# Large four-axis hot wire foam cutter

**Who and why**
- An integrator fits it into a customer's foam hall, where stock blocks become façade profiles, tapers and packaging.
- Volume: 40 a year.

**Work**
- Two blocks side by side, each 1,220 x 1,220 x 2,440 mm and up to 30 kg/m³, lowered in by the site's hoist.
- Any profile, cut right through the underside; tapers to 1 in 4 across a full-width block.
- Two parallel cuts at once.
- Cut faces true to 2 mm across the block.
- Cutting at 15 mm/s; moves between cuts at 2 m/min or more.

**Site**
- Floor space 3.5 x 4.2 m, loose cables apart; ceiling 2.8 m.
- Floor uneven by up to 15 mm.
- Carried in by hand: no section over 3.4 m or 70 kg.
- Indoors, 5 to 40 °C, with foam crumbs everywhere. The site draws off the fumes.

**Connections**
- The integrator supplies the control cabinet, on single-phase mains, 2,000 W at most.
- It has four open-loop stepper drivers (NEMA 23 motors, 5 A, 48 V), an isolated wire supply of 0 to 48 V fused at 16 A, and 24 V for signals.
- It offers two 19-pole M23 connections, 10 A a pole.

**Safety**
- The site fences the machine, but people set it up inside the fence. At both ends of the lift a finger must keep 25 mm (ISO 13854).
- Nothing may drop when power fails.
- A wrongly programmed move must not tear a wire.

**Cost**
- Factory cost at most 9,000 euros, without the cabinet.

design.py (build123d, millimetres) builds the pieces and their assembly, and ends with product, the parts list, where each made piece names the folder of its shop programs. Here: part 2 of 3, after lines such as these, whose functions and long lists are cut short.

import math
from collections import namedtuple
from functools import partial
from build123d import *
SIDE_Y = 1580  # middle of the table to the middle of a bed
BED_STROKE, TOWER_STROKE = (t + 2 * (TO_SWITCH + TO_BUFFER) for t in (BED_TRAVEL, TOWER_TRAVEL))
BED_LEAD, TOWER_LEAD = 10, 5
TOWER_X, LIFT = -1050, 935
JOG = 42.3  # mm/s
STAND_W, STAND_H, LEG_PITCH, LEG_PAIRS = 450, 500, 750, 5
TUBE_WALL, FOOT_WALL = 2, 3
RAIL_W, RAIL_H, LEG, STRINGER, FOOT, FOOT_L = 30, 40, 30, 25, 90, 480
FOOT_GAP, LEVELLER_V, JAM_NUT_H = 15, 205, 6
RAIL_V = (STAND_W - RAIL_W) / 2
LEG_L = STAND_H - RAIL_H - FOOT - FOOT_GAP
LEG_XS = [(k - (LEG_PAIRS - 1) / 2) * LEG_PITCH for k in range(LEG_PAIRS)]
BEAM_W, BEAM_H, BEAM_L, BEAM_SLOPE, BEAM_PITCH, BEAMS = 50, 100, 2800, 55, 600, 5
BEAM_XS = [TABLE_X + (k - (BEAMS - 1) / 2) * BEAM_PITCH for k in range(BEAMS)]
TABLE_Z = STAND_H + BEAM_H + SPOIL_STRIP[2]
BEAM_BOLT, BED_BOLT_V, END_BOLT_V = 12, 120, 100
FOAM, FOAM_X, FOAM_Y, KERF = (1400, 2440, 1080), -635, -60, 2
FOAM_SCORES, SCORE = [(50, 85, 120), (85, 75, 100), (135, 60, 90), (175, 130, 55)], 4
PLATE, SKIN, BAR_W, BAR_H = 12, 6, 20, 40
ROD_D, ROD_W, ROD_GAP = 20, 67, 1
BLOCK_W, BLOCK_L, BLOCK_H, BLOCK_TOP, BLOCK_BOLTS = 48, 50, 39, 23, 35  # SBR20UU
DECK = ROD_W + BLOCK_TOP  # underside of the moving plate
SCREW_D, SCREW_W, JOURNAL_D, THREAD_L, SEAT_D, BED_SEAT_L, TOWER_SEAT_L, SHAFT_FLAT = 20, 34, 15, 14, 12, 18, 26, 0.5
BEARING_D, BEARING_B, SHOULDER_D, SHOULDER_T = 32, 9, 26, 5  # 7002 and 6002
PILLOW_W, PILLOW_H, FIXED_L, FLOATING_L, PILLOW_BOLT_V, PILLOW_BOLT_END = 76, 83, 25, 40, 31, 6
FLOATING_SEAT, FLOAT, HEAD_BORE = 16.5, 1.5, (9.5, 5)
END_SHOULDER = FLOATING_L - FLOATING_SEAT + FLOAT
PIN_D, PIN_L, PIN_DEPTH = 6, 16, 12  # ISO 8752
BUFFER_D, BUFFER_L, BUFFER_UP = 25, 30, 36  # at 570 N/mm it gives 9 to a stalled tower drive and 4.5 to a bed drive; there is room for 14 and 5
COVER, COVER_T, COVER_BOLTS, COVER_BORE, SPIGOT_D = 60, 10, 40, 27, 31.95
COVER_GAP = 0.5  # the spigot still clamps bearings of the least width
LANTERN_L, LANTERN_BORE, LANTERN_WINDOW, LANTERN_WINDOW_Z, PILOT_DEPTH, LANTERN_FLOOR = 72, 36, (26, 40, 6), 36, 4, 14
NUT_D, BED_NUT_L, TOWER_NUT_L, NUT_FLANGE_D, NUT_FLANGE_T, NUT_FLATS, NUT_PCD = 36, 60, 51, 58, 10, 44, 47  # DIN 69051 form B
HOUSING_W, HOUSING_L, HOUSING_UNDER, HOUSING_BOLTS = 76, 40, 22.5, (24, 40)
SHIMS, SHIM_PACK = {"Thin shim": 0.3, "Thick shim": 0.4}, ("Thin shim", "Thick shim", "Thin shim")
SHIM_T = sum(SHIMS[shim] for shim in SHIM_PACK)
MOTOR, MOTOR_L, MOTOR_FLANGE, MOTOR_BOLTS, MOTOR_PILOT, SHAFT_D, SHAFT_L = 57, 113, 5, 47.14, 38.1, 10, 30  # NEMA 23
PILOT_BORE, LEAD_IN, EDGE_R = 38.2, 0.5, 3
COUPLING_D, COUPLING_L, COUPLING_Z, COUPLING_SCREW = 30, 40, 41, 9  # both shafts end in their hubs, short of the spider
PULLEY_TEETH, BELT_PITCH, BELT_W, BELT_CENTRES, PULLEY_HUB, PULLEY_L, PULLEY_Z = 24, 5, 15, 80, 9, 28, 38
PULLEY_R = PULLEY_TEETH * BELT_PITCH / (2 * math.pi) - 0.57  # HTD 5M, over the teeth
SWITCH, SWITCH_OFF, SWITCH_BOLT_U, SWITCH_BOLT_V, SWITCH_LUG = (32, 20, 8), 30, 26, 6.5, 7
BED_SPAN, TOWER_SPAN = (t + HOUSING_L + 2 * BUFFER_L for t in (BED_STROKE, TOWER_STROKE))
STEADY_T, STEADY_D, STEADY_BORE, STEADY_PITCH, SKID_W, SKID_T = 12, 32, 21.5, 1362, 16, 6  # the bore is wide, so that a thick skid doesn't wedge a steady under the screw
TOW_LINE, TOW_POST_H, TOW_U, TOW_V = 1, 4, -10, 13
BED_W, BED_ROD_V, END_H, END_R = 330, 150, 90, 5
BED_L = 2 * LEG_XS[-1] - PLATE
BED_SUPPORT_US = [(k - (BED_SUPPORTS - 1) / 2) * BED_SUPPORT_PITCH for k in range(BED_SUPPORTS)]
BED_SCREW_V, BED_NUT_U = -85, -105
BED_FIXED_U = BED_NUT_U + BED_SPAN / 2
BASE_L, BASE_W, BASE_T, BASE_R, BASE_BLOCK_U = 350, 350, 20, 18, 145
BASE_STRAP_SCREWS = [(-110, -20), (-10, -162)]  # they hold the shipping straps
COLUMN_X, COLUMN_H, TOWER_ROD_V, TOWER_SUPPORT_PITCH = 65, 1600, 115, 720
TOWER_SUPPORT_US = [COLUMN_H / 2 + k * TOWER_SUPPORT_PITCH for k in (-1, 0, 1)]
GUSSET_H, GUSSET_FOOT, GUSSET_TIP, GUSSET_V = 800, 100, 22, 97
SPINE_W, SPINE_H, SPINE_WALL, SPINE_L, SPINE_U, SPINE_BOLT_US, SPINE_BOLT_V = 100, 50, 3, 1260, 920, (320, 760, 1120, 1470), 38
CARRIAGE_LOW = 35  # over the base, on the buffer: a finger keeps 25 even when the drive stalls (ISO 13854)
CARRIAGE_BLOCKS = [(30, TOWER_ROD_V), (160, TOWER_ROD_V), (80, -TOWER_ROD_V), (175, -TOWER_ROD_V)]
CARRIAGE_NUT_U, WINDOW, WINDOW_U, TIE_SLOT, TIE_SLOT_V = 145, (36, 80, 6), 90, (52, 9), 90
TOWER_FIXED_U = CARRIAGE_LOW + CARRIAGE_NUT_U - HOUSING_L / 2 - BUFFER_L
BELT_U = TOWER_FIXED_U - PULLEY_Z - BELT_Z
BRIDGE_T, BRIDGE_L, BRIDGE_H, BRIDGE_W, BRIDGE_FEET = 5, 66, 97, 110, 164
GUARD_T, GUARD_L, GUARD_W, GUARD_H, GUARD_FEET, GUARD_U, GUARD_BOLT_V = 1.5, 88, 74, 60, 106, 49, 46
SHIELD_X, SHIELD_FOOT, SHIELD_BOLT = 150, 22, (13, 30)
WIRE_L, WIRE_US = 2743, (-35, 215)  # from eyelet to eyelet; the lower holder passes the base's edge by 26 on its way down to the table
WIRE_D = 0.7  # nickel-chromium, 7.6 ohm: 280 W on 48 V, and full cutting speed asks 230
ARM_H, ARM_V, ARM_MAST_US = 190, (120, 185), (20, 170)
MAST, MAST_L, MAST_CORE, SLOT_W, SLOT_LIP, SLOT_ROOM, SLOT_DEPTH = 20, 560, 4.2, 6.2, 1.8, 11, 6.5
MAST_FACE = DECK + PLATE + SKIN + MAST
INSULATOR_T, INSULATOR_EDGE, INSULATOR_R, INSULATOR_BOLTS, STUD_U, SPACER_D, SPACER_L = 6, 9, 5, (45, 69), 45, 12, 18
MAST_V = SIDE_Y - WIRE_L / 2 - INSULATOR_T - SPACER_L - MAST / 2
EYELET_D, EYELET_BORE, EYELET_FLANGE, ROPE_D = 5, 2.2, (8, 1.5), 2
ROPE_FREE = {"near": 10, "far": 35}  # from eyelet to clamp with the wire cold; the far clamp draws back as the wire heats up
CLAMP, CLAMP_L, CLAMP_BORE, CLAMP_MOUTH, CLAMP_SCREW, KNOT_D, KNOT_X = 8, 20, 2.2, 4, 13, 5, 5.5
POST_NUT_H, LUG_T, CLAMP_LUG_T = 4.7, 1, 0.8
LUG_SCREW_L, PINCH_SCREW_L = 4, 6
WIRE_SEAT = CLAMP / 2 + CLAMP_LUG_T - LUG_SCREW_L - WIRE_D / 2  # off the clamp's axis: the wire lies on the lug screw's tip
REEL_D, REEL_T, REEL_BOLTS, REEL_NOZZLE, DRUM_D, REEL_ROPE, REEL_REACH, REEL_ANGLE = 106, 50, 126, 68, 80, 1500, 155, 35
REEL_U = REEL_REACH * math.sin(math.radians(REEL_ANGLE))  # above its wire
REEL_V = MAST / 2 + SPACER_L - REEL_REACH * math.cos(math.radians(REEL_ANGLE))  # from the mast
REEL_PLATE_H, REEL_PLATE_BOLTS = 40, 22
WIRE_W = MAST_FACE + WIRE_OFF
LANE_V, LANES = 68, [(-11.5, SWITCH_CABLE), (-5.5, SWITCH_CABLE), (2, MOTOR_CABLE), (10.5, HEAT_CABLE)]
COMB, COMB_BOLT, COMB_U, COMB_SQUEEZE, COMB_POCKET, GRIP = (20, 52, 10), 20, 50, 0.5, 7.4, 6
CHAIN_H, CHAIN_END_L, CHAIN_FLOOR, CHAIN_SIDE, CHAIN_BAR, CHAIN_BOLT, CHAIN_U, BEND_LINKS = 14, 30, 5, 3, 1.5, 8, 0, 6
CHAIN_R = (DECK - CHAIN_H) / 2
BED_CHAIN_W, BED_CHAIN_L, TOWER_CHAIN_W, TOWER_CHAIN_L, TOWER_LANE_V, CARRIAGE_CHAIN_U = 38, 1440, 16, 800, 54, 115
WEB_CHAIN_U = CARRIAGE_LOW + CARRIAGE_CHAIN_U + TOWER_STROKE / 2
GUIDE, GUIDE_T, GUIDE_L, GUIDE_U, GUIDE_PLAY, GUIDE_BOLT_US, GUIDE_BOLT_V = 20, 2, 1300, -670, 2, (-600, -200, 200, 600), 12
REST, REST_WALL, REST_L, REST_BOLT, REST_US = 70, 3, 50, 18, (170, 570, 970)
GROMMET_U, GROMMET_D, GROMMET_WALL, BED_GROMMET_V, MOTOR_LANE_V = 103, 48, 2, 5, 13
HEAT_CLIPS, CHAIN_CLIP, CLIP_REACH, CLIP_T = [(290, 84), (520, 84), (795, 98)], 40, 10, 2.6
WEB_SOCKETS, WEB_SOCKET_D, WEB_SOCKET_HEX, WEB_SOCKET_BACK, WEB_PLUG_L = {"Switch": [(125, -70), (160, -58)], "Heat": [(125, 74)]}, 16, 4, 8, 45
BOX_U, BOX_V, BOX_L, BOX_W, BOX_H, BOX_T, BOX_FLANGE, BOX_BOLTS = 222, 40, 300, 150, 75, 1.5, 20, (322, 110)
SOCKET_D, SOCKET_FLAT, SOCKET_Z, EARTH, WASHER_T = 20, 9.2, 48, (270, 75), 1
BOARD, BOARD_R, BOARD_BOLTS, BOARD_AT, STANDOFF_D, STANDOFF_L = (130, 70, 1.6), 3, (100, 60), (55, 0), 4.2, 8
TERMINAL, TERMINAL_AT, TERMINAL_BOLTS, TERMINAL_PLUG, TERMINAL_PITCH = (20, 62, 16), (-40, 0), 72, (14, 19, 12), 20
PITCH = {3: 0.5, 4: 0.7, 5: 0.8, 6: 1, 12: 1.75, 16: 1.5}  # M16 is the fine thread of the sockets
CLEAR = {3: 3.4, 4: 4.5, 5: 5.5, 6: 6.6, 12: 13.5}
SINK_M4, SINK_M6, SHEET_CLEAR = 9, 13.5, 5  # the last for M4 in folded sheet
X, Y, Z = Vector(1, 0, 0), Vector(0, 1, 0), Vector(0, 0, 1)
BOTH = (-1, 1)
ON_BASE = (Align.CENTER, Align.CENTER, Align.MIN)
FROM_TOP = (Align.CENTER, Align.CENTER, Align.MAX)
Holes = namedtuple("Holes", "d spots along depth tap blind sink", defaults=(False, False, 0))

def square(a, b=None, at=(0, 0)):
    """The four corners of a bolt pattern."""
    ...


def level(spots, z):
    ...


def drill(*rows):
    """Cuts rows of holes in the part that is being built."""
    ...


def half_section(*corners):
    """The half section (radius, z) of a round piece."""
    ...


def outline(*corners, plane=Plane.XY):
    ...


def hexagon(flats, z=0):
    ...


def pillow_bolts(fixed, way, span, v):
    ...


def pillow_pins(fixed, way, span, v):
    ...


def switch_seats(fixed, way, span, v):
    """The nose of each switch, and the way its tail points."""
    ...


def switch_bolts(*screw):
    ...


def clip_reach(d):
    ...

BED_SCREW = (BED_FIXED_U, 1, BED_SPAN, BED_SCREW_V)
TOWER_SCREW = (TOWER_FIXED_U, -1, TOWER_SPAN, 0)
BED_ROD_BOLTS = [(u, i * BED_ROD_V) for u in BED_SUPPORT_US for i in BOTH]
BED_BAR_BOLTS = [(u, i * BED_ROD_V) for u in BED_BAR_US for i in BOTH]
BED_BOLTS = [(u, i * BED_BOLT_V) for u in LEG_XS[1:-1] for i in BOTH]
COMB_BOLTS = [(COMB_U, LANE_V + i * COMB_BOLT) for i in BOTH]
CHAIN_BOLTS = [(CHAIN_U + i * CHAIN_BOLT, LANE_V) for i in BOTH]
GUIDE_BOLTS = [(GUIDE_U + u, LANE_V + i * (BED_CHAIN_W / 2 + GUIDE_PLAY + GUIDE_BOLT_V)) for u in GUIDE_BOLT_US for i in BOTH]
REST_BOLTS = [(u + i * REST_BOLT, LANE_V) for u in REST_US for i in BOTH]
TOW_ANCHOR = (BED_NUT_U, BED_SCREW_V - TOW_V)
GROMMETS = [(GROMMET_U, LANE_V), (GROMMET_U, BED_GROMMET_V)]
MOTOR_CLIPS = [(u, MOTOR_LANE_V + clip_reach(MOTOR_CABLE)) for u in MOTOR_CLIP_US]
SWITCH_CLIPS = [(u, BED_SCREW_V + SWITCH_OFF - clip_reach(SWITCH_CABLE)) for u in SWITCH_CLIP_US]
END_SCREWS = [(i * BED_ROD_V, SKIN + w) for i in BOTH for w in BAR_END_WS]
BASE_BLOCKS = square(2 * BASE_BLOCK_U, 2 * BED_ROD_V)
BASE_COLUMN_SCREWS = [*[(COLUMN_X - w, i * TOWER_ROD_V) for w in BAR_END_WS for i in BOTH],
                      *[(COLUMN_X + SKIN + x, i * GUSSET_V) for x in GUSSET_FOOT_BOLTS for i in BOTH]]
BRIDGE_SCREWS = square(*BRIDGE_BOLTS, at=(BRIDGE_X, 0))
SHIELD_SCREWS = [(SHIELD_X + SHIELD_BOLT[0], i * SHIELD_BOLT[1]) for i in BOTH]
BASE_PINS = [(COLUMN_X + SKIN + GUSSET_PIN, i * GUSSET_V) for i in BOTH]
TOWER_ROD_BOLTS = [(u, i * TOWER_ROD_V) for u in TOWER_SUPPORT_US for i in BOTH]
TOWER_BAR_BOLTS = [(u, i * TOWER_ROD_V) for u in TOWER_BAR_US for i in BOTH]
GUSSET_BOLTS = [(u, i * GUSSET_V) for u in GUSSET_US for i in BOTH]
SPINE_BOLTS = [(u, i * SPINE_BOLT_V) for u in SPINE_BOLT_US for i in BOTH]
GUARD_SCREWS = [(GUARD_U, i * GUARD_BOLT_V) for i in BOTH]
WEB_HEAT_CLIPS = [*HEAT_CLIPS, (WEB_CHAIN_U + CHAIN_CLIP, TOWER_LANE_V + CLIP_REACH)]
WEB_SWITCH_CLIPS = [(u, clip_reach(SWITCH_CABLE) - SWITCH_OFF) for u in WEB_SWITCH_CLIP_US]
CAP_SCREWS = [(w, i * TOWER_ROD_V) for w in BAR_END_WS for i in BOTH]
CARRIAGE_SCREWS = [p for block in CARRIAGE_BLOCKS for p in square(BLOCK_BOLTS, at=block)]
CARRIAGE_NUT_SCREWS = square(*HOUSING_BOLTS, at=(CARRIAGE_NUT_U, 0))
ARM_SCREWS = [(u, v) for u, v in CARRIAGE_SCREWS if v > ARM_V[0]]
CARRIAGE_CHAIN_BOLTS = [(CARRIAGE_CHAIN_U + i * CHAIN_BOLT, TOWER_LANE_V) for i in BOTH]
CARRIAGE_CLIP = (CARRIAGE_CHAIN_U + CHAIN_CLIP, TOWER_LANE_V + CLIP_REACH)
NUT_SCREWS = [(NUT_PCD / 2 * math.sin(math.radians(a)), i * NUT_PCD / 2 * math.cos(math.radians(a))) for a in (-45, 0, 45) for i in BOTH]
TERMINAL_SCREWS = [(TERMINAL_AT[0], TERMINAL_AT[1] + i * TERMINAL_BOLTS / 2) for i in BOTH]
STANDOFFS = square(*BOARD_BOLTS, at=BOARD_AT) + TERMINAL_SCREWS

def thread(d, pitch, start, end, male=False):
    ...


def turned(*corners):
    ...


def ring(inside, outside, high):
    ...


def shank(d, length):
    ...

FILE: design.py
def make_foam_block():
    """The work, with the kerf that the lower wire has melted on its way down."""
    with BuildPart() as part:
        Box(*FOAM, align=ON_BASE)
        with Locations((TOWER_X + COLUMN_X - WIRE_W - FOAM_X, 0, WIRE_Z - TABLE_Z - KERF / 2)):
            Box(KERF, FOAM[1], FOAM[2], align=ON_BASE, mode=Mode.SUBTRACT)
        for x, z, length in FOAM_SCORES:
            with Locations((x - FOAM[0] / 2, -FOAM[1] / 2, FOAM[2] - z)):
                Box(SCORE, 2 * SCORE, length, mode=Mode.SUBTRACT)
    return part.part


def rod_holes(us):
    return Holes(6, [(u, 0, -ROD_D / 2) for u in us], Z, 14)


BED_ROD_HOLES, TOWER_ROD_HOLES = rod_holes(BED_SUPPORT_US), rod_holes([u - COLUMN_H / 2 for u in TOWER_SUPPORT_US])
BLOCK_HOLES = Holes(6, level(square(BLOCK_BOLTS), BLOCK_TOP), -Z, 12)


def threads_of(row):
    return [thread(row.d, PITCH[row.d], spot, Vector(spot) + row.along * row.depth) for spot in row.spots]


def make_rod(length, holes):
    with BuildPart() as part:
        Cylinder(ROD_D / 2, length - 2 * ROD_GAP, rotation=(0, 90, 0))
        chamfer(part.edges().filter_by(GeomType.CIRCLE), 1)
        drill(holes)
    return part.part


def make_bearing_block():
    low = BLOCK_TOP - BLOCK_H
    with BuildPart() as part:
        with BuildSketch(Plane.YZ):
            with Locations((0, BLOCK_TOP - BLOCK_H / 2)):
                Rectangle(BLOCK_W, BLOCK_H)
            Circle(ROD_D / 2 + 0.02, mode=Mode.SUBTRACT)
            Polygon((-9.5, low), (9.5, low), (5, -8), (-5, -8), align=None, mode=Mode.SUBTRACT)
        extrude(amount=BLOCK_L / 2, both=True)
        for end in BOTH:  # the wipers lie a little below the end faces
            drill(Holes(30, [(end * BLOCK_L / 2, 0, 0)], -end * X, 1))
        drill(BLOCK_HOLES)
    return part.part


LOCKNUT_Z = SHOULDER_T + 2 * BEARING_B
SEAT_Z = LOCKNUT_Z + THREAD_L
CIRCLIP_D, CIRCLIP_T = 14.3, 1  # DIN 471


def flat(d, low, high):
    """The flat for a set screw, on the +x side of a shaft."""
    with Locations((d / 2 - SHAFT_FLAT, 0, low)):
        Box(d, d, high - low, align=(Align.MIN, Align.CENTER, Align.MIN), mode=Mode.SUBTRACT)


def make_ball_screw(span, seat_l):
    """The right-hand ball track is left plain, and the k5 journals are drawn at their nominal size."""
    r, journal, seat, groove = SCREW_D / 2, JOURNAL_D / 2, SEAT_D / 2, CIRCLIP_D / 2
    far = -span - END_SHOULDER
    clip, tip = far - BEARING_B, SEAT_Z + seat_l
    with BuildPart() as part:
        revolve(half_section((0, clip - 4), (journal - 0.5, clip - 4), (journal, clip - 3.5), (journal, clip - 1.1), (groove, clip - 1.1), (groove, clip), (journal, clip),
                             (journal, far), (r, far), (r, SHOULDER_T), (journal, SHOULDER_T), (journal, SEAT_Z - 1), (journal - 1, SEAT_Z), (seat, SEAT_Z),
                             (seat, tip - 0.5), (seat - 0.5, tip), (0, tip)), Axis.Z)
        flat(SEAT_D, SEAT_Z + 2, tip)
    return part.part


def make_ball_nut(length):
    with BuildPart() as part:
        with BuildSketch():
            Circle(NUT_FLANGE_D / 2)
            Rectangle(NUT_FLATS, NUT_FLANGE_D, mode=Mode.INTERSECT)
            with Locations(*NUT_SCREWS):
                Circle(CLEAR[6] / 2, mode=Mode.SUBTRACT)
        extrude(amount=NUT_FLANGE_T)
        Cylinder(NUT_D / 2 - 0.02, length - NUT_FLANGE_T, align=FROM_TOP)
        Hole(SCREW_D / 2 + 0.03)
    return part.part


def make_inner_ring():
    return ring(JOURNAL_D, 20.4, BEARING_B)


def make_outer_ring():
    r = BEARING_D / 2
    return turned((10.5, 0), (r - 0.3, 0), (r, 0.3), (r, BEARING_B - 0.3), (r - 0.3, BEARING_B), (10.5, BEARING_B))


def make_locknut():
    with BuildPart() as part:
        revolve(half_section((JOURNAL_D / 2, 0), (10, 0), (12, 1), (12, 8.6), (JOURNAL_D / 2, 8.6)), Axis.Z)
        with PolarLocations(12, 4):
            Box(3.6, 4, 20, mode=Mode.SUBTRACT)
    return part.part


def make_circlip():
    with BuildPart() as part:
        with BuildSketch():
            Circle(9.5)
            Circle(CIRCLIP_D / 2, mode=Mode.SUBTRACT)
            Rectangle(12, 2, align=(Align.MIN, Align.CENTER), mode=Mode.SUBTRACT)
        extrude(amount=CIRCLIP_T)
    return part.part


def make_buffer():
    return turned(*shank(6, 15), (3, 0), (BUFFER_D / 2, 0), (BUFFER_D / 2, BUFFER_L - 2), (BUFFER_D / 2 - 2, BUFFER_L), (0, BUFFER_L))


def make_tow_post():
    root, rim = SKID_W / 2, SKID_W / 2 + TOW_LINE
    return turned((2.15, 0), (rim, 0), (rim, 0.5), (root, 1.5), (root, TOW_POST_H - 1.5), (rim, TOW_POST_H - 0.5), (rim, TOW_POST_H), (2.15, TOW_POST_H))


COUPLING_HOLES = Holes(5, [(COUPLING_D / 2, 0, z) for z in (COUPLING_SCREW, COUPLING_L - COUPLING_SCREW)], -X, COUPLING_D / 2 - 4)


def make_coupling():
    r, mid = COUPLING_D / 2, COUPLING_L / 2
    with BuildPart() as part:
        revolve(half_section((SEAT_D / 2 + 0.01, 0), (r, 0), (r, mid - 5), (r - 1, mid - 5), (r - 1, mid + 5), (r, mid + 5), (r, COUPLING_L),
                             (SHAFT_D / 2 + 0.01, COUPLING_L), (SHAFT_D / 2 + 0.01, mid), (SEAT_D / 2 + 0.01, mid)), Axis.Z)
        drill(COUPLING_HOLES)
    return part.part


PULLEY_HOLE = Holes(5, [(14, 0, PULLEY_HUB / 2)], -X, 10)


def make_belt_pulley(shaft):
    with BuildPart() as part:
        Cylinder(14, PULLEY_HUB, align=ON_BASE)
        with BuildSketch(Plane.XY.offset(PULLEY_HUB)):
            Circle(PULLEY_R)
            with PolarLocations(PULLEY_R - 0.5, PULLEY_TEETH):
                Circle(1.6, mode=Mode.SUBTRACT)
        extrude(amount=PULLEY_L - PULLEY_HUB)
        with Locations((0, 0, PULLEY_HUB), (0, 0, PULLEY_L - 1.5)):
            Cylinder(PULLEY_R + 3, 1.5, align=ON_BASE)
        Hole(shaft / 2 + 0.01)
        drill(PULLEY_HOLE)
    return part.part


def make_belt():
    """Its 56 teeth are left off."""
    with BuildPart() as part:
        with BuildSketch():
            SlotCenterToCenter(BELT_CENTRES, 2 * PULLEY_R + 3.4)
            SlotCenterToCenter(BELT_CENTRES, 2 * PULLEY_R, mode=Mode.SUBTRACT)
        extrude(amount=BELT_W / 2, both=True)
    return part.part


PLUG_RISE, PLUG_REACH = 24, 30


def make_motor_stator():
    """The shaft leaves along +z; a keyed M12 socket stands on the rear face."""
    with BuildPart() as part:
        with BuildSketch():
            RectangleRounded(MOTOR, MOTOR, 4)
        extrude(amount=-MOTOR_L)
        with Locations(*level(square(MOTOR_BOLTS + 9), -MOTOR_FLANGE)):
            Box(19, 19, MOTOR_L, align=FROM_TOP, mode=Mode.SUBTRACT)
        Cylinder(MOTOR_PILOT / 2, 1.6, align=ON_BASE)
        with Locations((0, 0, -MOTOR_L)):
            Cylinder(6, 10, align=FROM_TOP)
        drill(Holes(5.2, level(square(MOTOR_BOLTS), 0), -Z, MOTOR_FLANGE), Holes(SHAFT_D + 0.04, [(0, 0, 1.6)], -Z, MOTOR_L - 2),
              Holes(36.4, [(0, 0, -13.8)], -Z, 86.4), Holes(8, [(0, 0, -MOTOR_L - 10)], Z, 8))
        with Locations((4, 0, -MOTOR_L - 6)):
            Box(2, 1.5, 8)
    return part.part


def make_motor_rotor():
    r = SHAFT_D / 2
    with BuildPart() as part:
        revolve(half_section((0, -108), (r, -108), (r, -100), (18, -100), (18, -14), (r, -14), (r, SHAFT_L - 0.5), (r - 0.5, SHAFT_L), (0, SHAFT_L)), Axis.Z)
        flat(SHAFT_D, 5, SHAFT_L)
    return part.part


def make_motor_plug():
    with BuildPart() as part:
        revolve(half_section((6, 1), (7.5, 1), (7.5, 14), (6.5, 14), (6.5, PLUG_RISE + 6), (0, PLUG_RISE + 6), (0, 10), (6, 10)), Axis.Z)
        with Locations((PLUG_REACH / 2, 0, PLUG_RISE)):
            Cylinder(5.5, PLUG_REACH, rotation=(0, 90, 0))
    return part.part


def make_switch():
    with BuildPart() as part:
        Box(*SWITCH, align=(Align.MIN, Align.CENTER, Align.MIN))
        with Locations((SWITCH[1] + 1, 0, SWITCH_LUG)):
            Box(*SWITCH, align=(Align.MIN, Align.CENTER, Align.MIN), mode=Mode.SUBTRACT)
        drill(Holes(CLEAR[3], [(SWITCH_BOLT_U, i * SWITCH_BOLT_V, SWITCH_LUG) for i in BOTH], -Z, SWITCH_LUG))
    return part.part


def make_slot_nut():
    """Its origin lies in the face of the mast."""
    half = [(3, -0.6), (3, -SLOT_LIP), (5, -SLOT_LIP), (5, -3.6), (3.2, -5.4)]
    with BuildPart() as part:
        extrude(outline(*half, *[(-y, z) for y, z in reversed(half)], plane=Plane.YZ), 5, both=True)
        Hole(2.5)
    return part.part


LUG_REACH, LUG_CORE, CLAMP_LUG_REACH, CLAMP_LUG_CORE = 20, 3.2, 14, 2.2


def make_ring_lug(d, thick, reach, core):
    with BuildPart() as part:
        with BuildSketch():
            Circle(d)
            Rectangle(reach, d, align=(Align.MIN, Align.CENTER))
            Circle(d / 2 + 0.15, mode=Mode.SUBTRACT)
        extrude(amount=thick)
        with Locations((reach, 0, core)):
            Cylinder(core - 0.2, 0.45 * reach, rotation=(0, 90, 0), align=FROM_TOP)
    return part.part


def make_eyelet():
    r, inside, (flange, high) = EYELET_D / 2, EYELET_BORE / 2, EYELET_FLANGE
    return turned((inside, 0), (2 * inside, high), (flange / 2, high), (flange / 2, 0), (r, 0), (r, -INSULATOR_T), (2 * inside, -INSULATOR_T), (inside, high - INSULATOR_T))


def make_balancer_case():
    with BuildPart() as part:
        with BuildSketch():
            SlotCenterToCenter(REEL_BOLTS, 16)
            with GridLocations(REEL_BOLTS, 0, 2, 1):
                Circle(CLEAR[5] / 2, mode=Mode.SUBTRACT)
        extrude(amount=GRIP)
        Cylinder(REEL_D / 2, REEL_T, align=ON_BASE)
        fillet(part.edges().group_by(Axis.Z)[-1], 6)
        nozzle = Plane((0, 0, REEL_T / 2), z_dir=X.rotate(Axis.Z, -REEL_ANGLE))
        with Locations(nozzle):
            Cylinder(7, REEL_NOZZLE, align=ON_BASE)
            Cylinder(ROPE_D, REEL_NOZZLE, align=ON_BASE, mode=Mode.SUBTRACT)
        drill(Holes(10.04, [(0, 0, 2)], Z, REEL_T - 2), Holes(DRUM_D + 6, [(0, 0, 4.9)], Z, REEL_T - 9.8))
    return part.part


def make_balancer_drum():
    r = DRUM_D / 2
    return turned((0, 3), (5, 3), (5, 5), (r, 5), (r, REEL_T - 5), (5, REEL_T - 5), (5, REEL_T), (0, REEL_T))


def make_grommet():
    """Passes a lead with its plug on. Its bristles, which keep crumbs out of the junction box, are left off."""
    r, inside = GROMMET_D / 2, GROMMET_D / 2 - GROMMET_WALL
    return turned((inside, 1.5), (r + 2, 1.5), (r + 2, 0), (r, 0), (r, -SKIN), (r + 0.7, -SKIN), (r - 1, -SKIN - 3), (inside, -SKIN - 3))


def make_p_clip(d):
    """The cable runs along y, on the +x side of the screw."""
    with BuildPart() as part:
        with BuildSketch(Plane.XZ):
            with Locations((-5, 0)):
                Rectangle(clip_reach(d) + 5, CLIP_T, align=(Align.MIN, Align.MIN))
            with Locations((clip_reach(d), d / 2 + 1)):
                Circle(d / 2 + 1.001)
                Circle(d / 2, mode=Mode.SUBTRACT)
        extrude(amount=5, both=True)
        Hole(CLEAR[4] / 2)
    return part.part


CHAIN_END_BOLTS = [(i * CHAIN_BOLT, 0, CHAIN_FLOOR) for i in BOTH]
CHAIN_END_HOLES, CHAIN_END_THREADS = Holes(CLEAR[4], CHAIN_END_BOLTS, -Z, CHAIN_FLOOR, sink=SINK_M4), Holes(4, CHAIN_END_BOLTS, -Z, CHAIN_FLOOR)


def make_chain_end(wide, holes):
    with BuildPart() as part:
        Box(CHAIN_END_L, wide, CHAIN_H, align=ON_BASE)
        with Locations((0, 0, CHAIN_FLOOR)):
            Box(CHAIN_END_L, wide - 2 * CHAIN_SIDE, CHAIN_H, align=ON_BASE, mode=Mode.SUBTRACT)
        drill(holes)
    return part.part


def make_chain(wide):
    """The links in the bend."""
    with BuildPart() as part:
        with BuildSketch(Plane.XZ):
            Circle(CHAIN_R + CHAIN_H / 2)
            Circle(CHAIN_R - CHAIN_H / 2, mode=Mode.SUBTRACT)
        extrude(amount=wide / 2, both=True)
        with BuildSketch(Plane.XZ):
            Circle(CHAIN_R + CHAIN_H / 2 - CHAIN_BAR)
            Circle(CHAIN_R - CHAIN_H / 2 + CHAIN_BAR, mode=Mode.SUBTRACT)
            with PolarLocations(CHAIN_R, 2 * BEND_LINKS, 90 / BEND_LINKS):
                Rectangle(2 * CHAIN_H, 10)
        extrude(amount=wide / 2 - CHAIN_SIDE, both=True, mode=Mode.SUBTRACT)
        split(bisect_by=Plane.YZ, keep=Keep.BOTTOM)
    return part.part


def make_terminal():
    """The socket's cores enter from above; the two motor leads and the heat lead each have a coded plug on the -x side."""
    with BuildPart() as part:
        with BuildSketch():
            SlotCenterToCenter(TERMINAL_BOLTS, 10, rotation=90)
            with GridLocations(0, TERMINAL_BOLTS, 1, 2):
                Circle(CLEAR[3] / 2, mode=Mode.SUBTRACT)
        extrude(amount=GRIP)
        Box(*TERMINAL, align=ON_BASE)
        with Locations((-(TERMINAL[0] + TERMINAL_PLUG[0]) / 2, 0, TERMINAL[2] / 2)), GridLocations(0, TERMINAL_PITCH, 1, 3):
            Box(*TERMINAL_PLUG)
    return part.part


WEB_SOCKET_L = WEB_SOCKET_HEX + 10


def make_web_socket():
    with BuildPart() as part:
        Cylinder(WEB_SOCKET_D / 2, WEB_SOCKET_BACK, align=FROM_TOP)
        extrude(hexagon(19), WEB_SOCKET_HEX)
        Cylinder(6, WEB_SOCKET_L, align=ON_BASE)
        drill(Holes(8, [(0, 0, WEB_SOCKET_L)], -Z, 8))
        with Locations((4, 0, WEB_SOCKET_L)):
            Box(2, 1.5, 8, align=FROM_TOP)
    return part.part


def make_web_plug():
    mouth = WEB_SOCKET_HEX + 1
    return turned((6, mouth), (7.5, mouth), (7.5, 18), (6.5, 18), (6.5, 35), (4, WEB_PLUG_L), (0, WEB_PLUG_L), (0, WEB_SOCKET_L), (6, WEB_SOCKET_L))


SOCKET_BACK, TRUNK_PLUG_L = 15, 62


def make_socket():
    with BuildPart() as part:
        revolve(half_section((0, -SOCKET_BACK), (SOCKET_D / 2, -SOCKET_BACK), (SOCKET_D / 2, 0), (14, 0), (14, 3), (11.5, 3), (11.5, 17), (9, 17), (9, 6), (0, 6)), Axis.Z)
        with Locations((SOCKET_FLAT, 0, 0)):
            Box(2, SOCKET_D, SOCKET_BACK, align=(Align.MIN, Align.CENTER, Align.MAX), mode=Mode.SUBTRACT)
        with Locations((9, 0, 11.5)):
            Box(2, 2, 11)
    return part.part


def make_trunk_plug():
    return turned((11.5, 7), (13, 7), (13, 26), (11, 28), (11, 50), (8, TRUNK_PLUG_L), (0, TRUNK_PLUG_L), (0, 17), (11.5, 17))


# ---------------------------------------------------------------- layout

U, V, W = X, Y, Z
LUG_WAYS = [(i * U - W).normalized() for i in (1, -1)]  # behind the insulators, so that no taper brings a hot wire to a lead
WIRE_Z = STAND_H + SKIN + DECK + BASE_T + CARRIAGE_LOW + LIFT + WIRE_US[0]
places, bodies, joins, joints, couples, stops, drives, tools, cables = {}, {"frame": []}, [], [], [], [], [], [], []


class Frame:
    """An origin and the directions u, v and w. The far side's frames are mirror images of the near side's."""

    def __init__(self, origin, u, v, w):
        self.origin, self.axes = Vector(origin), (u, v, w)

    def way(self, d):
        return sum((axis * k for axis, k in zip(self.axes, d)), Vector())

    def at(self, p):
        return self.origin + self.way(p)

    def moved(self, p, u=U, v=V, w=W):
        return Frame(self.at(p), self.way(u), self.way(v), self.way(w))

    def put(self, p, x=None, y=None, z=None):
        """The place of a piece at p, from two of its axes; a round piece needs only z."""
        x, y, z = (None if d is None else self.way(d) for d in (x, y, z))
        if z is None:
            z = x.cross(y)
        return Location(Plane(origin=self.at(p), x_dir=x if y is None else y.cross(z), z_dir=z))


class Bench(list):
    """The steps in which a group is put together, in one frame."""

    def __init__(self, name, frame, body="frame"):
        super().__init__()
        self.name, self.frame, self.body = name, frame, body

    def fit(self, piece, spots, body=None, **axes):
        """Places copies of a piece, and gives their names."""
        names = []
        for spot in spots:
            places.setdefault(piece, []).append(self.frame.put(spot, **axes))
            names.append(f"{piece}-{len(places[piece])}")
        bodies.setdefault(body or self.body, []).extend(names)
        return names

    def step(self, names, way=W, travel=100):
        self.append({"put": names, "from": list(self.frame.way(way)), "travel": travel} if self else {"put": names})
        return names

    def add(self, piece, spots, way=W, travel=100, body=None, **axes):
        return self.step(self.fit(piece, spots, body, **(axes or {"z": way})), way, travel)

    def take(self, group, way=W, travel=200):
        self.append({"group": group.name, "steps": list(group)})
        self.append({"put": ["@" + group.name], "from": list(self.frame.way(way)), "travel": travel})


def join(kind, firsts, seconds):
    joins.extend([a, b, kind] for a, b in zip(firsts, seconds))


def joint(kind, name, on, frame, at, axis, **more):
    joints.append({"name": name, "type": kind, "on": on, "moves": name, "at": list(frame.at(at)), "axis": list(frame.way(axis)), **more})


def build_stand(name, frame, inner_rail):
    """MIG welded in a jig, then coated; the fittings go in afterwards."""
    bench, sole, top = Bench(name, frame), FOOT_GAP + FOOT, STAND_H - RAIL_H / 2
    feet = bench.add("Foot bar", [(x, 0, FOOT_GAP + FOOT / 2) for x in LEG_XS], x=V, z=W)
    legs = {}
    for i in BOTH:
        join("weld", feet, bench.add("Weld nut", [(x, i * LEVELLER_V, FOOT_GAP + FOOT_WALL) for x in LEG_XS], i * V, x=U, z=W))
    low_ties = bench.add("Low tie", [(x, 0, sole + STRINGER / 2) for x in LEG_XS], x=V, z=W)
    for i in BOTH:
        legs[i] = bench.add("Leg", [(x, i * RAIL_V, sole + LEG_L / 2) for x in LEG_XS], x=W, z=U)
        stringers = bench.add("Stringer", [(x + LEG_PITCH / 2, i * RAIL_V, sole + STRINGER / 2) for x in LEG_XS[:-1]], i * V, x=U, z=W)
        for firsts, seconds in ((legs[i], feet), (legs[i], low_ties), (legs[i], stringers), (legs[i][1:], stringers)):
            join("weld", firsts, seconds)
    rails = {i: bench.add(piece, [(0, i * RAIL_V, top)], y=i * V, z=W) for i, piece in ((-1, "Outer rail"), (1, inner_rail))}
    top_ties = bench.add("Top tie", [(x, 0, top) for x in LEG_XS[1:-1]], x=V, z=W)
    end_ties = [bench.add("End tie", [(i * LEG_XS[-1], 0, top)], i * U, y=i * U, z=W)[0] for i in BOTH]
    for i in BOTH:
        join("weld", rails[i] * LEG_PAIRS, legs[i])
        join("weld", rails[i] * LEG_PAIRS, top_ties + end_ties)
    join("crimp", bench.add("Rivet nut", [(x + i * BEAM_BOLT, RAIL_V, STAND_H) for x in BEAM_XS for i in BOTH]), rails[1] * 2 * BEAMS)
    join("crimp", bench.add("Rivet nut", level(BED_BOLTS, STAND_H)), [tie for tie in top_ties for _ in BOTH])
    for i in BOTH:
        bench.add("Jam nut", [(x, i * LEVELLER_V, FOOT_GAP - JAM_NUT_H) for x in LEG_XS], -W, z=W)  # run onto the foot beforehand
        bench.add("Levelling foot", [(x, i * LEVELLER_V, 0) for x in LEG_XS], -W, z=W)
        join("press", bench.add("Tube plug", [(x, i * FOOT_L / 2, FOOT_GAP + FOOT / 2) for x in LEG_XS], i * V, x=U, z=i * V), feet)
    return bench


def fit_guides(bench, kind, middle, rod_v, bar_bolts, supports, blocks, mover, length):
    """The bars are screwed to the floor, and the rods drawn onto their supports; then the blocks slide on."""
    bench.add(f"{kind} bar", [(middle, i * rod_v, BAR_H / 2) for i in BOTH], x=U, z=W)
    bench.add("Cap screw M6x20", level(bar_bolts, -SKIN), -W)
    bench.add("Rod support", level(supports, BAR_H), x=U, z=W)
    bench.add(f"{kind} rod", [(middle, i * rod_v, ROD_W) for i in BOTH], x=U, z=W)
    bench.add("Cap screw M6x75", level(supports, -SKIN), -W)
    bench.add("Bearing block", level(blocks, ROD_W), U, length, mover, x=U, z=W)


def fit_switches(bench, screw):
    for u, v, tail in switch_seats(*screw):
        bench.add("Home and limit switch", [(u, v, 0)], x=tail * U, z=W)
    bench.add("Cap screw M3x12", level(switch_bolts(*screw), SWITCH_LUG))


def fit_bearing(bench, kind, u, way, travel, rotor):
    inner = bench.fit(f"{kind} inner ring", [(u, 0, 0)], rotor, z=U)
    bench.step(inner + bench.fit(f"{kind} outer ring", [(u, 0, 0)], z=U), way, travel)
    return inner


def fit_motor(bench, face, way, rotor):
    """The motor's face lies at face, and its body toward way."""
    stator = bench.fit("Motor stator", [face], x=W, z=-way)
    return bench.step(stator + bench.fit("Motor rotor", [face], rotor, x=W, z=-way), way)


def fit_motor_screws(bench, screw, face, way, lead):
    u, _, w = face
    bench.add(screw, [(u + way.X * MOTOR_FLANGE, a, w + b) for a, b in square(MOTOR_BOLTS)], way, 150)
    bench.add("Motor plug", [(u + way.X * MOTOR_L, 0, w)], way, 30, x=lead, z=way)


def follow_at_half_speed(name, axis, bench, at, pose, **more):
    joint("slide", name, bench.body, bench.frame, at, U, range=[move / 2 for move in pose], **more)
    couples.append({"follows": name, "drive": axis, "ratio": 0.5, "cable": True})


STEADY_US = [BED_NUT_U + (TOWER_X + i * STEADY_PITCH) / 2 for i in BOTH]


def fit_steadies(bench, axis, mover, nut, pose):
    name, ends = f"{axis} steady", [u - BED_FIXED_U for u in STEADY_US]
    for i, u in zip(BOTH, ends):
        bench.add("Screw steady", [(u, 0, 0)], i * U, BED_SPAN, name, x=W, z=U)
    bench.add("Tow post", [(u, 0, SKID_T - SCREW_W) for u in ends], -W, body=name, z=W)
    bench.add("Steady skid", [(sum(ends) / 2, 0, SKID_T / 2 - SCREW_W)], -W, body=name, x=U, z=W)
    bench.add("Countersunk screw M4x16", [(u, 0, LEAD_IN - SCREW_W) for u in ends], -W, body=name)
    bench.add("Cap screw M3x6", [(nut + TOW_U, TOW_V, -HOUSING_UNDER - TOW_LINE)], -W, body=mover)
    follow_at_half_speed(name, axis, bench, (ends[0], 0, 0), pose)


def build_screw_unit(axis, kind, floor, screw, nut_u, lead, carrier, mover, pose):
    """One ball screw with its supports, and the slide that it drives; u points toward the driven end."""
    fixed, way, span, v = screw
    bench, rotor = Bench(f"{axis} screw unit", floor.moved((fixed, v, SCREW_W), u=way * U), carrier), f"{axis} screw"
    nut, along = way * (nut_u - fixed), dict(x=W, z=U)
    pair = bench.step(bench.fit(f"{kind} ball screw", [(0, 0, 0)], rotor, **along) + bench.fit(f"{kind} ball nut", [(nut + HOUSING_L / 2, 0, 0)], mover, **along))
    housing = bench.add("Nut housing", [(nut, 0, 0)], -U, span + 100, mover, **along)
    bench.add("Cap screw M6x25", [(nut + HOUSING_L / 2 + NUT_FLANGE_T, b, a) for a, b in NUT_SCREWS], U, 40, mover)
    if kind == "Bed":
        fit_steadies(bench, axis, mover, nut, pose)
    supports = bench.add("Fixed support", [(0, 0, 0)], U, **along)
    rings = [name for k in range(2) for name in fit_bearing(bench, "Thrust bearing", SHOULDER_T + k * BEARING_B, U, 80, rotor)]
    bench.add("Locknut", [(LOCKNUT_Z, 0, 0)], U, 60, rotor)
    bench.add("Motor lantern" if kind == "Bed" else "Bearing cover", [(FIXED_L + COVER_GAP, 0, 0)], U, **along)
    bench.add("Cap screw M5x30", [(HEAD_BORE[1], a, b) for a, b in square(COVER_BOLTS)], -U, 50)
    supports = supports + bench.add("Floating support", [(-span - FLOATING_L, 0, 0)], -U, 60, **along)
    rings += fit_bearing(bench, "End bearing", -span - END_SHOULDER - BEARING_B, -U, 30, rotor)
    bench.add("Circlip", [(-span - END_SHOULDER - BEARING_B - CIRCLIP_T, 0, 0)], -U, 20, rotor, **along)
    join("press", rings, pair[:1] * 3)
    buffers = {way: bench.add("Buffer", [(0, 0, BUFFER_UP)], -U, 20), -way: bench.add("Buffer", [(-span, 0, BUFFER_UP)], U, 20)}

    joint("slide", axis, carrier, floor, (nut_u, 0, ROD_W), U, moves=mover, range=pose)  # buffer to buffer
    joint("hinge", rotor, carrier, bench.frame, (0, 0, 0), way * U)
    couples.append({"follows": rotor, "drive": axis, "ratio": -360 / lead, "between": pair, "unit": True})
    stops.extend({"joint": axis, "at": at, "between": housing + buffers[end]} for end, at in zip(BOTH, pose))
    return bench, rotor, supports


def bolt_screw_unit(bench, unit, screw, supports):
    bench.take(unit)
    join("press", bench.add("Spring pin", level(pillow_pins(*screw), -SKIN), -W, x=U, z=W), supports)
    bench.add("Cap screw M6x20", level(pillow_bolts(*screw), -SKIN), -W)


def chain_bend(fixed, moving, length):
    """Where the bend of a drag chain lies; the mouths of both its ends face -u."""
    return (fixed + moving - CHAIN_END_L + math.pi * CHAIN_R - length) / 2


BED_CHAIN = (CHAIN_U, TOWER_X + CHAIN_U, BED_CHAIN_L)
TOWER_CHAIN = (WEB_CHAIN_U, CARRIAGE_LOW + LIFT + CARRIAGE_CHAIN_U, TOWER_CHAIN_L)

def fit_chain(bench, end, bend, axis, chain, v, pose, **more):
    """The bend moves at half the speed of its axis: it rests in the open trough of a bed, and hangs from its links in a column."""
    name, at = f"{axis} chain", (chain_bend(*chain), v, DECK / 2)
    bench.step(bench.fit(end, [(chain[0], v, 0)], x=U, z=W) + bench.fit(bend, [at], name, x=U, z=W))
    bench.add("Countersunk screw M4x10", [(chain[0] + u, v, w) for u, _, w in CHAIN_END_BOLTS])
    follow_at_half_speed(name, axis, bench, at, pose, **more)


def add_drive(axis, motor, lead):
    """2 N m at jogging speed and 4.4 N m holding, through a screw of 90% efficiency."""
    push = 0.9 * 2000 * math.pi / lead
    drives.append({"joint": axis, "by": motor, "rated": round(2 * push, -2), "peak": round(4.4 * push, -2), "speed": JOG, "brake": False})


def build_junction_box(name, bed):
    bench = Bench(name, bed.moved((BOX_U, BOX_V, -SKIN - BOX_H)))
    box = bench.add("Junction box", [(0, 0, 0)], x=U, z=W)
    join("press", bench.add("Standoff", level(STANDOFFS, 0), -W, 20, z=W), box * len(STANDOFFS))
    bench.add("Switch board", [(*BOARD_AT, STANDOFF_L)], x=U, z=W)
    bench.add("Cap screw M3x6", level(square(*BOARD_BOLTS, at=BOARD_AT), STANDOFF_L + BOARD[2]))
    bench.add("Lead terminal", [(*TERMINAL_AT, STANDOFF_L)], x=U, z=W)
    bench.add("Cap screw M3x12", level(TERMINAL_SCREWS, STANDOFF_L + GRIP))
    bench.add("Socket", [(BOX_L / 2, 0, SOCKET_Z)], U, 30, x=W, z=U)
    bench.add("Socket nut", [(BOX_L / 2 - BOX_T, 0, SOCKET_Z)], -U, 25)
    return bench


def build_bed(side, axis, frame):
    bench, tower = Bench(f"{side} bed", frame), f"{side} tower"
    pose = [end * BED_STROKE / 2 - TOWER_X for end in BOTH]
    floor = bench.add("Bed floor", [(0, 0, -SKIN / 2)], x=U, y=V)
    fit_guides(bench, "Bed", 0, BED_ROD_V, BED_BAR_BOLTS, BED_ROD_BOLTS, [(TOWER_X + u, v) for u, v in BASE_BLOCKS], tower, BED_L)
    fit_switches(bench, BED_SCREW)
    join("snap", bench.add("Cable grommet", level(GROMMETS, 0)), floor * 2)
    bench.add("Motor lead clip", level(MOTOR_CLIPS, 0), x=-V, z=W)
    bench.add("Switch lead clip", level(SWITCH_CLIPS, 0), x=V, z=W)
    for i in BOTH:
        bench.add("Chain guide", [(GUIDE_U, LANE_V + i * (BED_CHAIN_W / 2 + GUIDE_PLAY), 0)], y=i * V, z=W)
    bench.add("Cap screw M4x8", level(MOTOR_CLIPS + SWITCH_CLIPS, CLIP_T) + level(GUIDE_BOLTS, GUIDE_T))
    for k, u in enumerate(REST_US, 1):
        rest = Bench(f"{side} chain rest {k}", frame)
        join("crimp", rest.add("Chain rest", [(u, LANE_V, REST / 2)], x=V, z=W) * 2, rest.add("Rivet nut", [(u + i * REST_BOLT, LANE_V, 0) for i in BOTH], -W))
        bench.take(rest)
    bench.add("Cap screw M6x20", level(REST_BOLTS, -SKIN), -W)
    fit_chain(bench, "Drag chain end", "Bed drag chain", axis, BED_CHAIN, LANE_V, pose, lifts_off=True)
    bench.add("Cap screw M4x6", [(*TOW_ANCHOR, TOW_LINE)])
    bench.add("Cable comb", [(COMB_U, LANE_V, 0)], y=V, z=W)
    bench.add("Cap screw M4x12", level(COMB_BOLTS, GRIP))

    unit, rotor, supports = build_screw_unit(axis, "Bed", frame, BED_SCREW, TOWER_X + BED_NUT_U, BED_LEAD, "frame", tower, pose)
    face = (FIXED_L + COVER_GAP + LANTERN_L, 0, 0)
    unit.add("Coupling", [(COUPLING_Z, 0, 0)], U, 80, rotor, x=W, z=U)
    add_drive(axis, fit_motor(unit, face, U, rotor), BED_LEAD)
    fit_motor_screws(unit, "Cap screw M5x12", face, U, V)
    unit.add("Thread lock set screw", [(COUPLING_Z + z, 0, d / 2 - SHAFT_FLAT + 8) for (_, _, z), d in zip(COUPLING_HOLES.spots, (SEAT_D, SHAFT_D))], W, 40, rotor)
    bolt_screw_unit(bench, unit, BED_SCREW, supports)

    for end in BOTH:
        bench.add("End plate", [(end * LEG_XS[-1], 0, -SKIN)], end * U, y=W, z=end * U)
        bench.add("Painted screw M6x25", [(end * (BED_L / 2 + PLATE), v, w - SKIN) for v, w in END_SCREWS], end * U)
    bench.add("Serrated washer", [(*EARTH, -SKIN)], -W)
    bench.add("Ring lug", [(*EARTH, -SKIN - WASHER_T)], -W, x=U, z=-W)
    bench.add("Cap screw M5x8", [(*EARTH, -SKIN - WASHER_T - LUG_T)], -W)
    return bench


def build_mast(side, frame, carriage):
    bench = Bench(f"{side} mast", frame, carriage)
    bench.add("Mast", [(0, 0, -MAST / 2)], x=W, z=U)
    bench.add("Slot nut", [(u, 0, -MAST) for u in ARM_MAST_US], U, MAST_L, x=U, z=-W)
    bench.add("Mast arm", [(0, -MAST_V, -MAST - SKIN / 2)], -W, x=U, y=V)
    bench.add("Cap screw M5x12", [(u, 0, -MAST - SKIN) for u in ARM_MAST_US], -W)
    return bench


def eyelet_frame(deck, wire):
    """On the point that a wire's end pivots about: the mouth of its eyelet."""
    return deck.moved((wire, SIDE_Y - WIRE_L / 2, WIRE_W))


FEED_LUG_V = -INSULATOR_T - POST_NUT_H
CLAMP_LUG = Vector(CLAMP / 2, CLAMP_SCREW, 0)


def fit_wire_holders(bench, side, deck):
    """The near eyelets hold the wires' tethers; the ropes of two spring balancers run through the far ones."""
    carriage = bench.body
    for k, (wire, lug_way) in enumerate(zip(WIRE_US, LUG_WAYS), 1):
        eye, bolts = eyelet_frame(deck, wire), [wire + u for u in INSULATOR_BOLTS]
        holder = Bench(f"{side} holder {k}", eye, carriage)
        holder.add("Cap screw M5x25", [(STUD_U, FEED_LUG_V - LUG_T, 0)], -V)  # each lug is clamped between metal faces
        holder.add("Ring lug", [(STUD_U, FEED_LUG_V, 0)], V, x=lug_way, z=-V)
        holder.add("Post nut", [(STUD_U, FEED_LUG_V, 0)], V)
        insulator = holder.add("Insulator", [(0, -INSULATOR_T / 2, 0)], V, x=U, y=W)
        holder.add("Post nut", [(STUD_U, 0, 0)], V)
        holder.add("Ring lug", [(STUD_U, POST_NUT_H, 0)], V, x=W, z=V)
        holder.add("Post nut", [(STUD_U, POST_NUT_H + LUG_T, 0)], V)
        eyelet = holder.add("Eyelet", [(0, -INSULATOR_T, 0)], -V)
        join("glue", eyelet, insulator)
        bench.add("Slot nut", [(u, MAST / 2, -MAST / 2) for u in bolts], U, MAST_L, x=U, z=V)
        bench.add("Spacer", [(u, MAST / 2, -MAST / 2) for u in bolts], V)
        bench.take(holder, V)
        bench.add("Cap screw M5x30", [(u, MAST / 2 + SPACER_L + INSULATOR_T, -MAST / 2) for u in bolts], V)

        clamp = Bench(f"{side} wire end {k}", eye.moved(V * ROPE_FREE[side]), f"{side} clamp {k}")
        clamp.add("Wire clamp", [(0, 0, 0)], x=V, z=U)
        clamp.add("Clamp lug", [CLAMP_LUG], U, x=W, z=U)
        clamp.add(f"Cap screw M3x{LUG_SCREW_L}", [CLAMP_LUG + U * CLAMP_LUG_T], U)
        clamp.add(f"Cap screw M3x{PINCH_SCREW_L}", [(WIRE_SEAT - WIRE_D / 2 - PINCH_SCREW_L, CLAMP_SCREW, 0)], -U)
        bench.take(clamp, V)
        joint("ball", clamp.body, carriage, eye, (0, 0, 0), V, slack=True, holds_by="load")  # a far clamp also runs out with its rope
        if side == "far":
            fit_balancer(bench, wire + REEL_U, f"balancer {k}")
        if k == 1:
            tools.append({"on": eyelet[0], "at": list(eye.origin), "payload_kg": 6})  # the 60 N of two wires, which pull across the table and not down


def fit_balancer(bench, u, drum):
    """Its spring pulls the wire with 30 N, takes up its growth when hot, and pays rope out on a taper."""
    bolts, seat = [u + i * REEL_PLATE_BOLTS / 2 for i in BOTH], (u, REEL_V, SKIN)
    bench.add("Slot nut", [(x, 0, 0) for x in bolts], U, MAST_L, x=U, z=W)
    bench.add("Balancer plate", [(u, 0, SKIN / 2)], x=U, y=V)
    bench.add("Cap screw M5x12", [(x, 0, SKIN) for x in bolts])
    bench.step(bench.fit("Spring balancer case", [seat], x=V, z=W) + bench.fit("Spring balancer drum", [seat], drum, x=V, z=W))
    bench.add("Cap screw M5x12", [(u, REEL_V + i * REEL_BOLTS / 2, SKIN + GRIP) for i in BOTH])
    joint("hinge", drum, bench.body, bench.frame, seat, W, range=[drum_angle(-ROPE_FREE["far"]), drum_angle(REEL_ROPE)], holds_by="load")


def drum_angle(paid_out):
    return round(math.degrees(2 * paid_out / DRUM_D))


def build_spine(name, frame, tower):
    bench = Bench(name, frame, tower)
    spine = bench.add("Column spine", [(SPINE_U, 0, -SKIN - SPINE_H / 2)], x=U, z=W)
    join("crimp", bench.add("Rivet nut", level(SPINE_BOLTS, -SKIN)), spine * len(SPINE_BOLTS))
    return bench


def fit_shims(bench, u, v, top, body):
    w = top - SHIM_T
    for shim in SHIM_PACK:
        bench.add(shim, [(u, v, w + SHIMS[shim] / 2)], body=body, x=U, z=W)
        w += SHIMS[shim]


def build_tower(side, axis, frame, base):
    tower, carriage, lift, pose = f"{side} tower", f"{side} carriage", CARRIAGE_LOW + LIFT, [-LIFT, TOWER_STROKE - LIFT]
    bench = Bench(f"{side} column", frame, tower)
    bench.add("Column web", [(0, 0, -SKIN / 2)], x=U, y=V)
    for kind, spots in WEB_SOCKETS.items():
        bench.add(f"{kind} socket", level(spots, -SKIN), -W, x=U, z=-W)
    side_webs = bench.add("Side web", [(0, i * GUSSET_V, -SKIN) for i in BOTH], -W, x=U, y=-W)
    bench.add("Button screw M6x20", level(GUSSET_BOLTS, 0))
    bench.take(build_spine(f"{side} spine", frame, tower), -W)
    bench.add("Black screw M6x20", level(SPINE_BOLTS, 0))
    fit_guides(bench, "Column", COLUMN_H / 2, TOWER_ROD_V, TOWER_BAR_BOLTS, TOWER_ROD_BOLTS, [(lift + u, v) for u, v in CARRIAGE_BLOCKS], carriage, COLUMN_H)
    fit_switches(bench, TOWER_SCREW)
    bench.add("Lead clip", level(WEB_HEAT_CLIPS, 0), x=-V, z=W)
    bench.add("Switch lead clip", level(WEB_SWITCH_CLIPS, 0), x=-V, z=W)
    bench.add("Cap screw M4x8", level(WEB_HEAT_CLIPS + WEB_SWITCH_CLIPS, CLIP_T))
    fit_chain(bench, "Tower chain end", "Tower drag chain", axis, TOWER_CHAIN, TOWER_LANE_V, pose)

    unit, rotor, supports = build_screw_unit(axis, "Tower", frame, TOWER_SCREW, lift + CARRIAGE_NUT_U, TOWER_LEAD, tower, carriage, pose)
    driven = unit.add("Screw pulley", [(PULLEY_Z, 0, 0)], U, 50, rotor, x=W, z=U)
    unit.add("Thread lock set screw", [(PULLEY_Z + PULLEY_HUB / 2, 0, SEAT_D / 2 - SHAFT_FLAT + 8)], W, 40, rotor)
    bolt_screw_unit(bench, unit, TOWER_SCREW, supports)
    cap = bench.add("Tower cap", [(COLUMN_H + PLATE / 2, 0, 0)], U, x=W, y=V)
    bench.add("Button screw M6x25", [(COLUMN_H + PLATE, v, w) for w, v in CAP_SCREWS], U)
    join("snap", bench.add("Cap plug", [(COLUMN_H + PLATE, 0, SCREW_W)], U), cap)

    bench.frame = base
    join("press", bench.add("Spring pin", level(BASE_PINS, -PIN_L / 2), -W, x=U, z=W), side_webs)
    bench.add("Tower base", [(0, 0, -BASE_T / 2)], -W, x=U, y=V)
    bench.add("Button screw M6x35", level(BASE_COLUMN_SCREWS, -BASE_T), -W)
    bench.add("Cap screw M6x20", level(BASE_STRAP_SCREWS, 0))
    bench.add("Cable comb", [(COMB_U, LANE_V, -BASE_T)], -W, y=V, z=-W)  # comb and chain are undone from above, and stay behind when a tower is lifted off
    bench.add("Nut M4", level(COMB_BOLTS, -BASE_T - GRIP), -W, x=U, z=-W)
    bench.add("Cap screw M4x30", level(COMB_BOLTS, 0), W, 40)
    bench.add("Drag chain moving end", [(CHAIN_U, LANE_V, -BASE_T)], -W, x=U, z=-W)
    bench.add("Cap screw M4x25", level(CHAIN_BOLTS, 0), W, 40)

    drive, motor = Bench(f"{axis} motor unit", frame.moved((0, 0, SCREW_W - BELT_CENTRES)), tower), f"{axis} motor"
    pulley_u = TOWER_FIXED_U - PULLEY_Z
    drive.add("Motor bridge", [(0, 0, 0)], x=W, z=U)
    add_drive(axis, fit_motor(drive, (BRIDGE_H, 0, 0), U, motor), TOWER_LEAD)
    fit_motor_screws(drive, "Cap screw M5x10", (BRIDGE_H, 0, 0), U, -W)
    driver = drive.add("Motor pulley", [(pulley_u, 0, 0)], -U, 100, motor, x=W, z=-U)
    drive.add("Thread lock set screw", [(pulley_u - PULLEY_HUB / 2, 0, SHAFT_D / 2 - SHAFT_FLAT + 8)], W, 40, motor)
    bench.take(drive, U)
    bench.frame = frame
    belt = bench.fit("Belt", [(BELT_U, 0, SCREW_W - BELT_CENTRES / 2)], x=W, z=U)
    bench.append({"put": belt, "in_place": "threaded"})  # an endless belt, passed through the web and slipped over the pulleys from below
    bench.add("Thread lock screw M6x16", [(BRIDGE_T, v, COLUMN_X - x) for x, v in BRIDGE_SCREWS], U, 40)
    bench.add("Pulley guard", [(GUARD_U, 0, 0)], x=U, z=W)
    bench.add("Cap screw M4x6", level(GUARD_SCREWS, GUARD_T))
    bench.frame = base
    bench.add("Belt shield", [(SHIELD_X, 0, 0)], x=U, z=W)
    bench.add("Cap screw M4x6", level(SHIELD_SCREWS, GUARD_T))
    joint("hinge", motor, tower, drive.frame, (BRIDGE_H, 0, 0), U)
    couples.append({"follows": motor, "drive": rotor, "between": driver + driven, "belt": belt[0]})

    bench.frame, bench.body = frame.moved((lift, 0, 0)), carriage
    deck = Bench(f"{side} carriage plate", bench.frame, carriage)
    deck.add("Carriage plate", [(0, 0, DECK + PLATE / 2)], x=U, y=V)
    deck.add("Lead clip", [(*CARRIAGE_CLIP, DECK)], -W, x=-V, z=-W)
    deck.add("Cap screw M4x8", [(*CARRIAGE_CLIP, DECK - CLIP_T)], -W)
    deck.add("Tower chain moving end", [(CARRIAGE_CHAIN_U, TOWER_LANE_V, DECK)], -W, x=U, z=-W)
    deck.add("Countersunk screw M4x10", level(CARRIAGE_CHAIN_BOLTS, DECK - CHAIN_FLOOR), -W)
    fit_shims(bench, CARRIAGE_NUT_U, 0, DECK, carriage)
    bench.take(deck)
    bench.add("Button screw M6x20", level([p for p in CARRIAGE_SCREWS if p not in ARM_SCREWS], DECK + PLATE))
    bench.add("Button screw M6x25", level(CARRIAGE_NUT_SCREWS, DECK + PLATE))
    mast = build_mast(side, bench.frame.moved((0, MAST_V, MAST_FACE)), carriage)
    bench.take(mast)
    bench.add("Black screw M6x25", level(ARM_SCREWS, DECK + PLATE + SKIN))
    bench.frame = mast.frame
    fit_wire_holders(bench, side, deck.frame)
    return bench


def run(body, frame, d, *corners):
    """Points of a cable of diameter d that follows the corners, with bends of a little over three diameters."""
    corners = [frame.at(c) for c in corners]
    ways = [(b - a).normalized() for a, b in zip(corners, corners[1:])]
    points = [(corners[0], ways[0])]
    for corner, before, after in zip(corners[1:], ways, ways[1:]):
        bend = math.radians(before.get_angle(after))
        cut = 3.2 * d * max(math.tan(bend / 2), 0.4)
        points += [(corner - before * cut, before), (corner + after * cut, after)]
    return [[body, list(p), list(way)] for p, way in [*points, (corners[-1], ways[-1])]]


def cable(d, *runs, finish="black rubber"):
    cables.append({"d": d, "finish": finish, "through": [point for points in runs for point in points]})


def straight(body, frame, way, *spots):
    return [[body, list(frame.at(spot)), list(frame.way(way))] for spot in spots]


def through_chain(axis, carrier, mover, floor, chain, v, d):
    """A lead's way from the back of a drag chain's fixed end to the back of its moving end."""
    (fixed, moving, _), bend, half, core = chain, chain_bend(*chain), CHAIN_END_L / 2, CHAIN_FLOOR + d / 2
    turn = [point for out, way in ((-W, -U), (-U, W), (W, U)) for point in straight(f"{axis} chain", floor, way, Vector(bend, v, DECK / 2) + out * CHAIN_R)]
    return (straight(carrier, floor, -U, (fixed + half, v, core), (fixed - half, v, core)) + turn
            + straight(mover, floor, U, (moving - half, v, DECK - core), (moving + half, v, DECK - core)))


def lay_chain(axis, carrier, mover, floor, chain, vs):
    """The straight runs of a drag chain, as plain bands."""
    for body, end, w in zip((carrier, mover), chain, (CHAIN_H / 2, DECK - CHAIN_H / 2)):
        for v in vs:
            cable(CHAIN_H, straight(body, floor, -U, (end - CHAIN_END_L / 2, v, w)), straight(f"{axis} chain", floor, -U, (chain_bend(*chain), v, w)), finish="black plastic")


def lay_tow_line(side, axis, bed):
    """A braided polyester line is tied to a screw in the floor, slips round the steadies' polished posts, and is clamped under the nut housing.
    It is tied with 2 N and stretches 0.4% under 10 N, so it gives as the acetal skid grows and shrinks."""
    w, r, (front, rear) = SKID_T + TOW_POST_H / 2, (SKID_W + TOW_LINE) / 2, STEADY_US

    def round_post(u, way):
        return [point for out, along in ((-V, U), (U, V), (V, -U)) for point in straight(f"{axis} steady", bed, way * along, Vector(u, BED_SCREW_V, w) + out * way * r)]

    knot = straight("frame", bed, U, (TOW_ANCHOR[0], TOW_ANCHOR[1] + 2.5, TOW_LINE / 2))
    clamped = straight(f"{side} tower", bed, -U, (TOWER_X + BED_NUT_U + TOW_U, BED_SCREW_V + TOW_V - 2, SCREW_W - HOUSING_UNDER - TOW_LINE / 2))
    cable(TOW_LINE, knot, round_post(rear, 1), clamped, round_post(front, -1), knot, finish="black plastic")
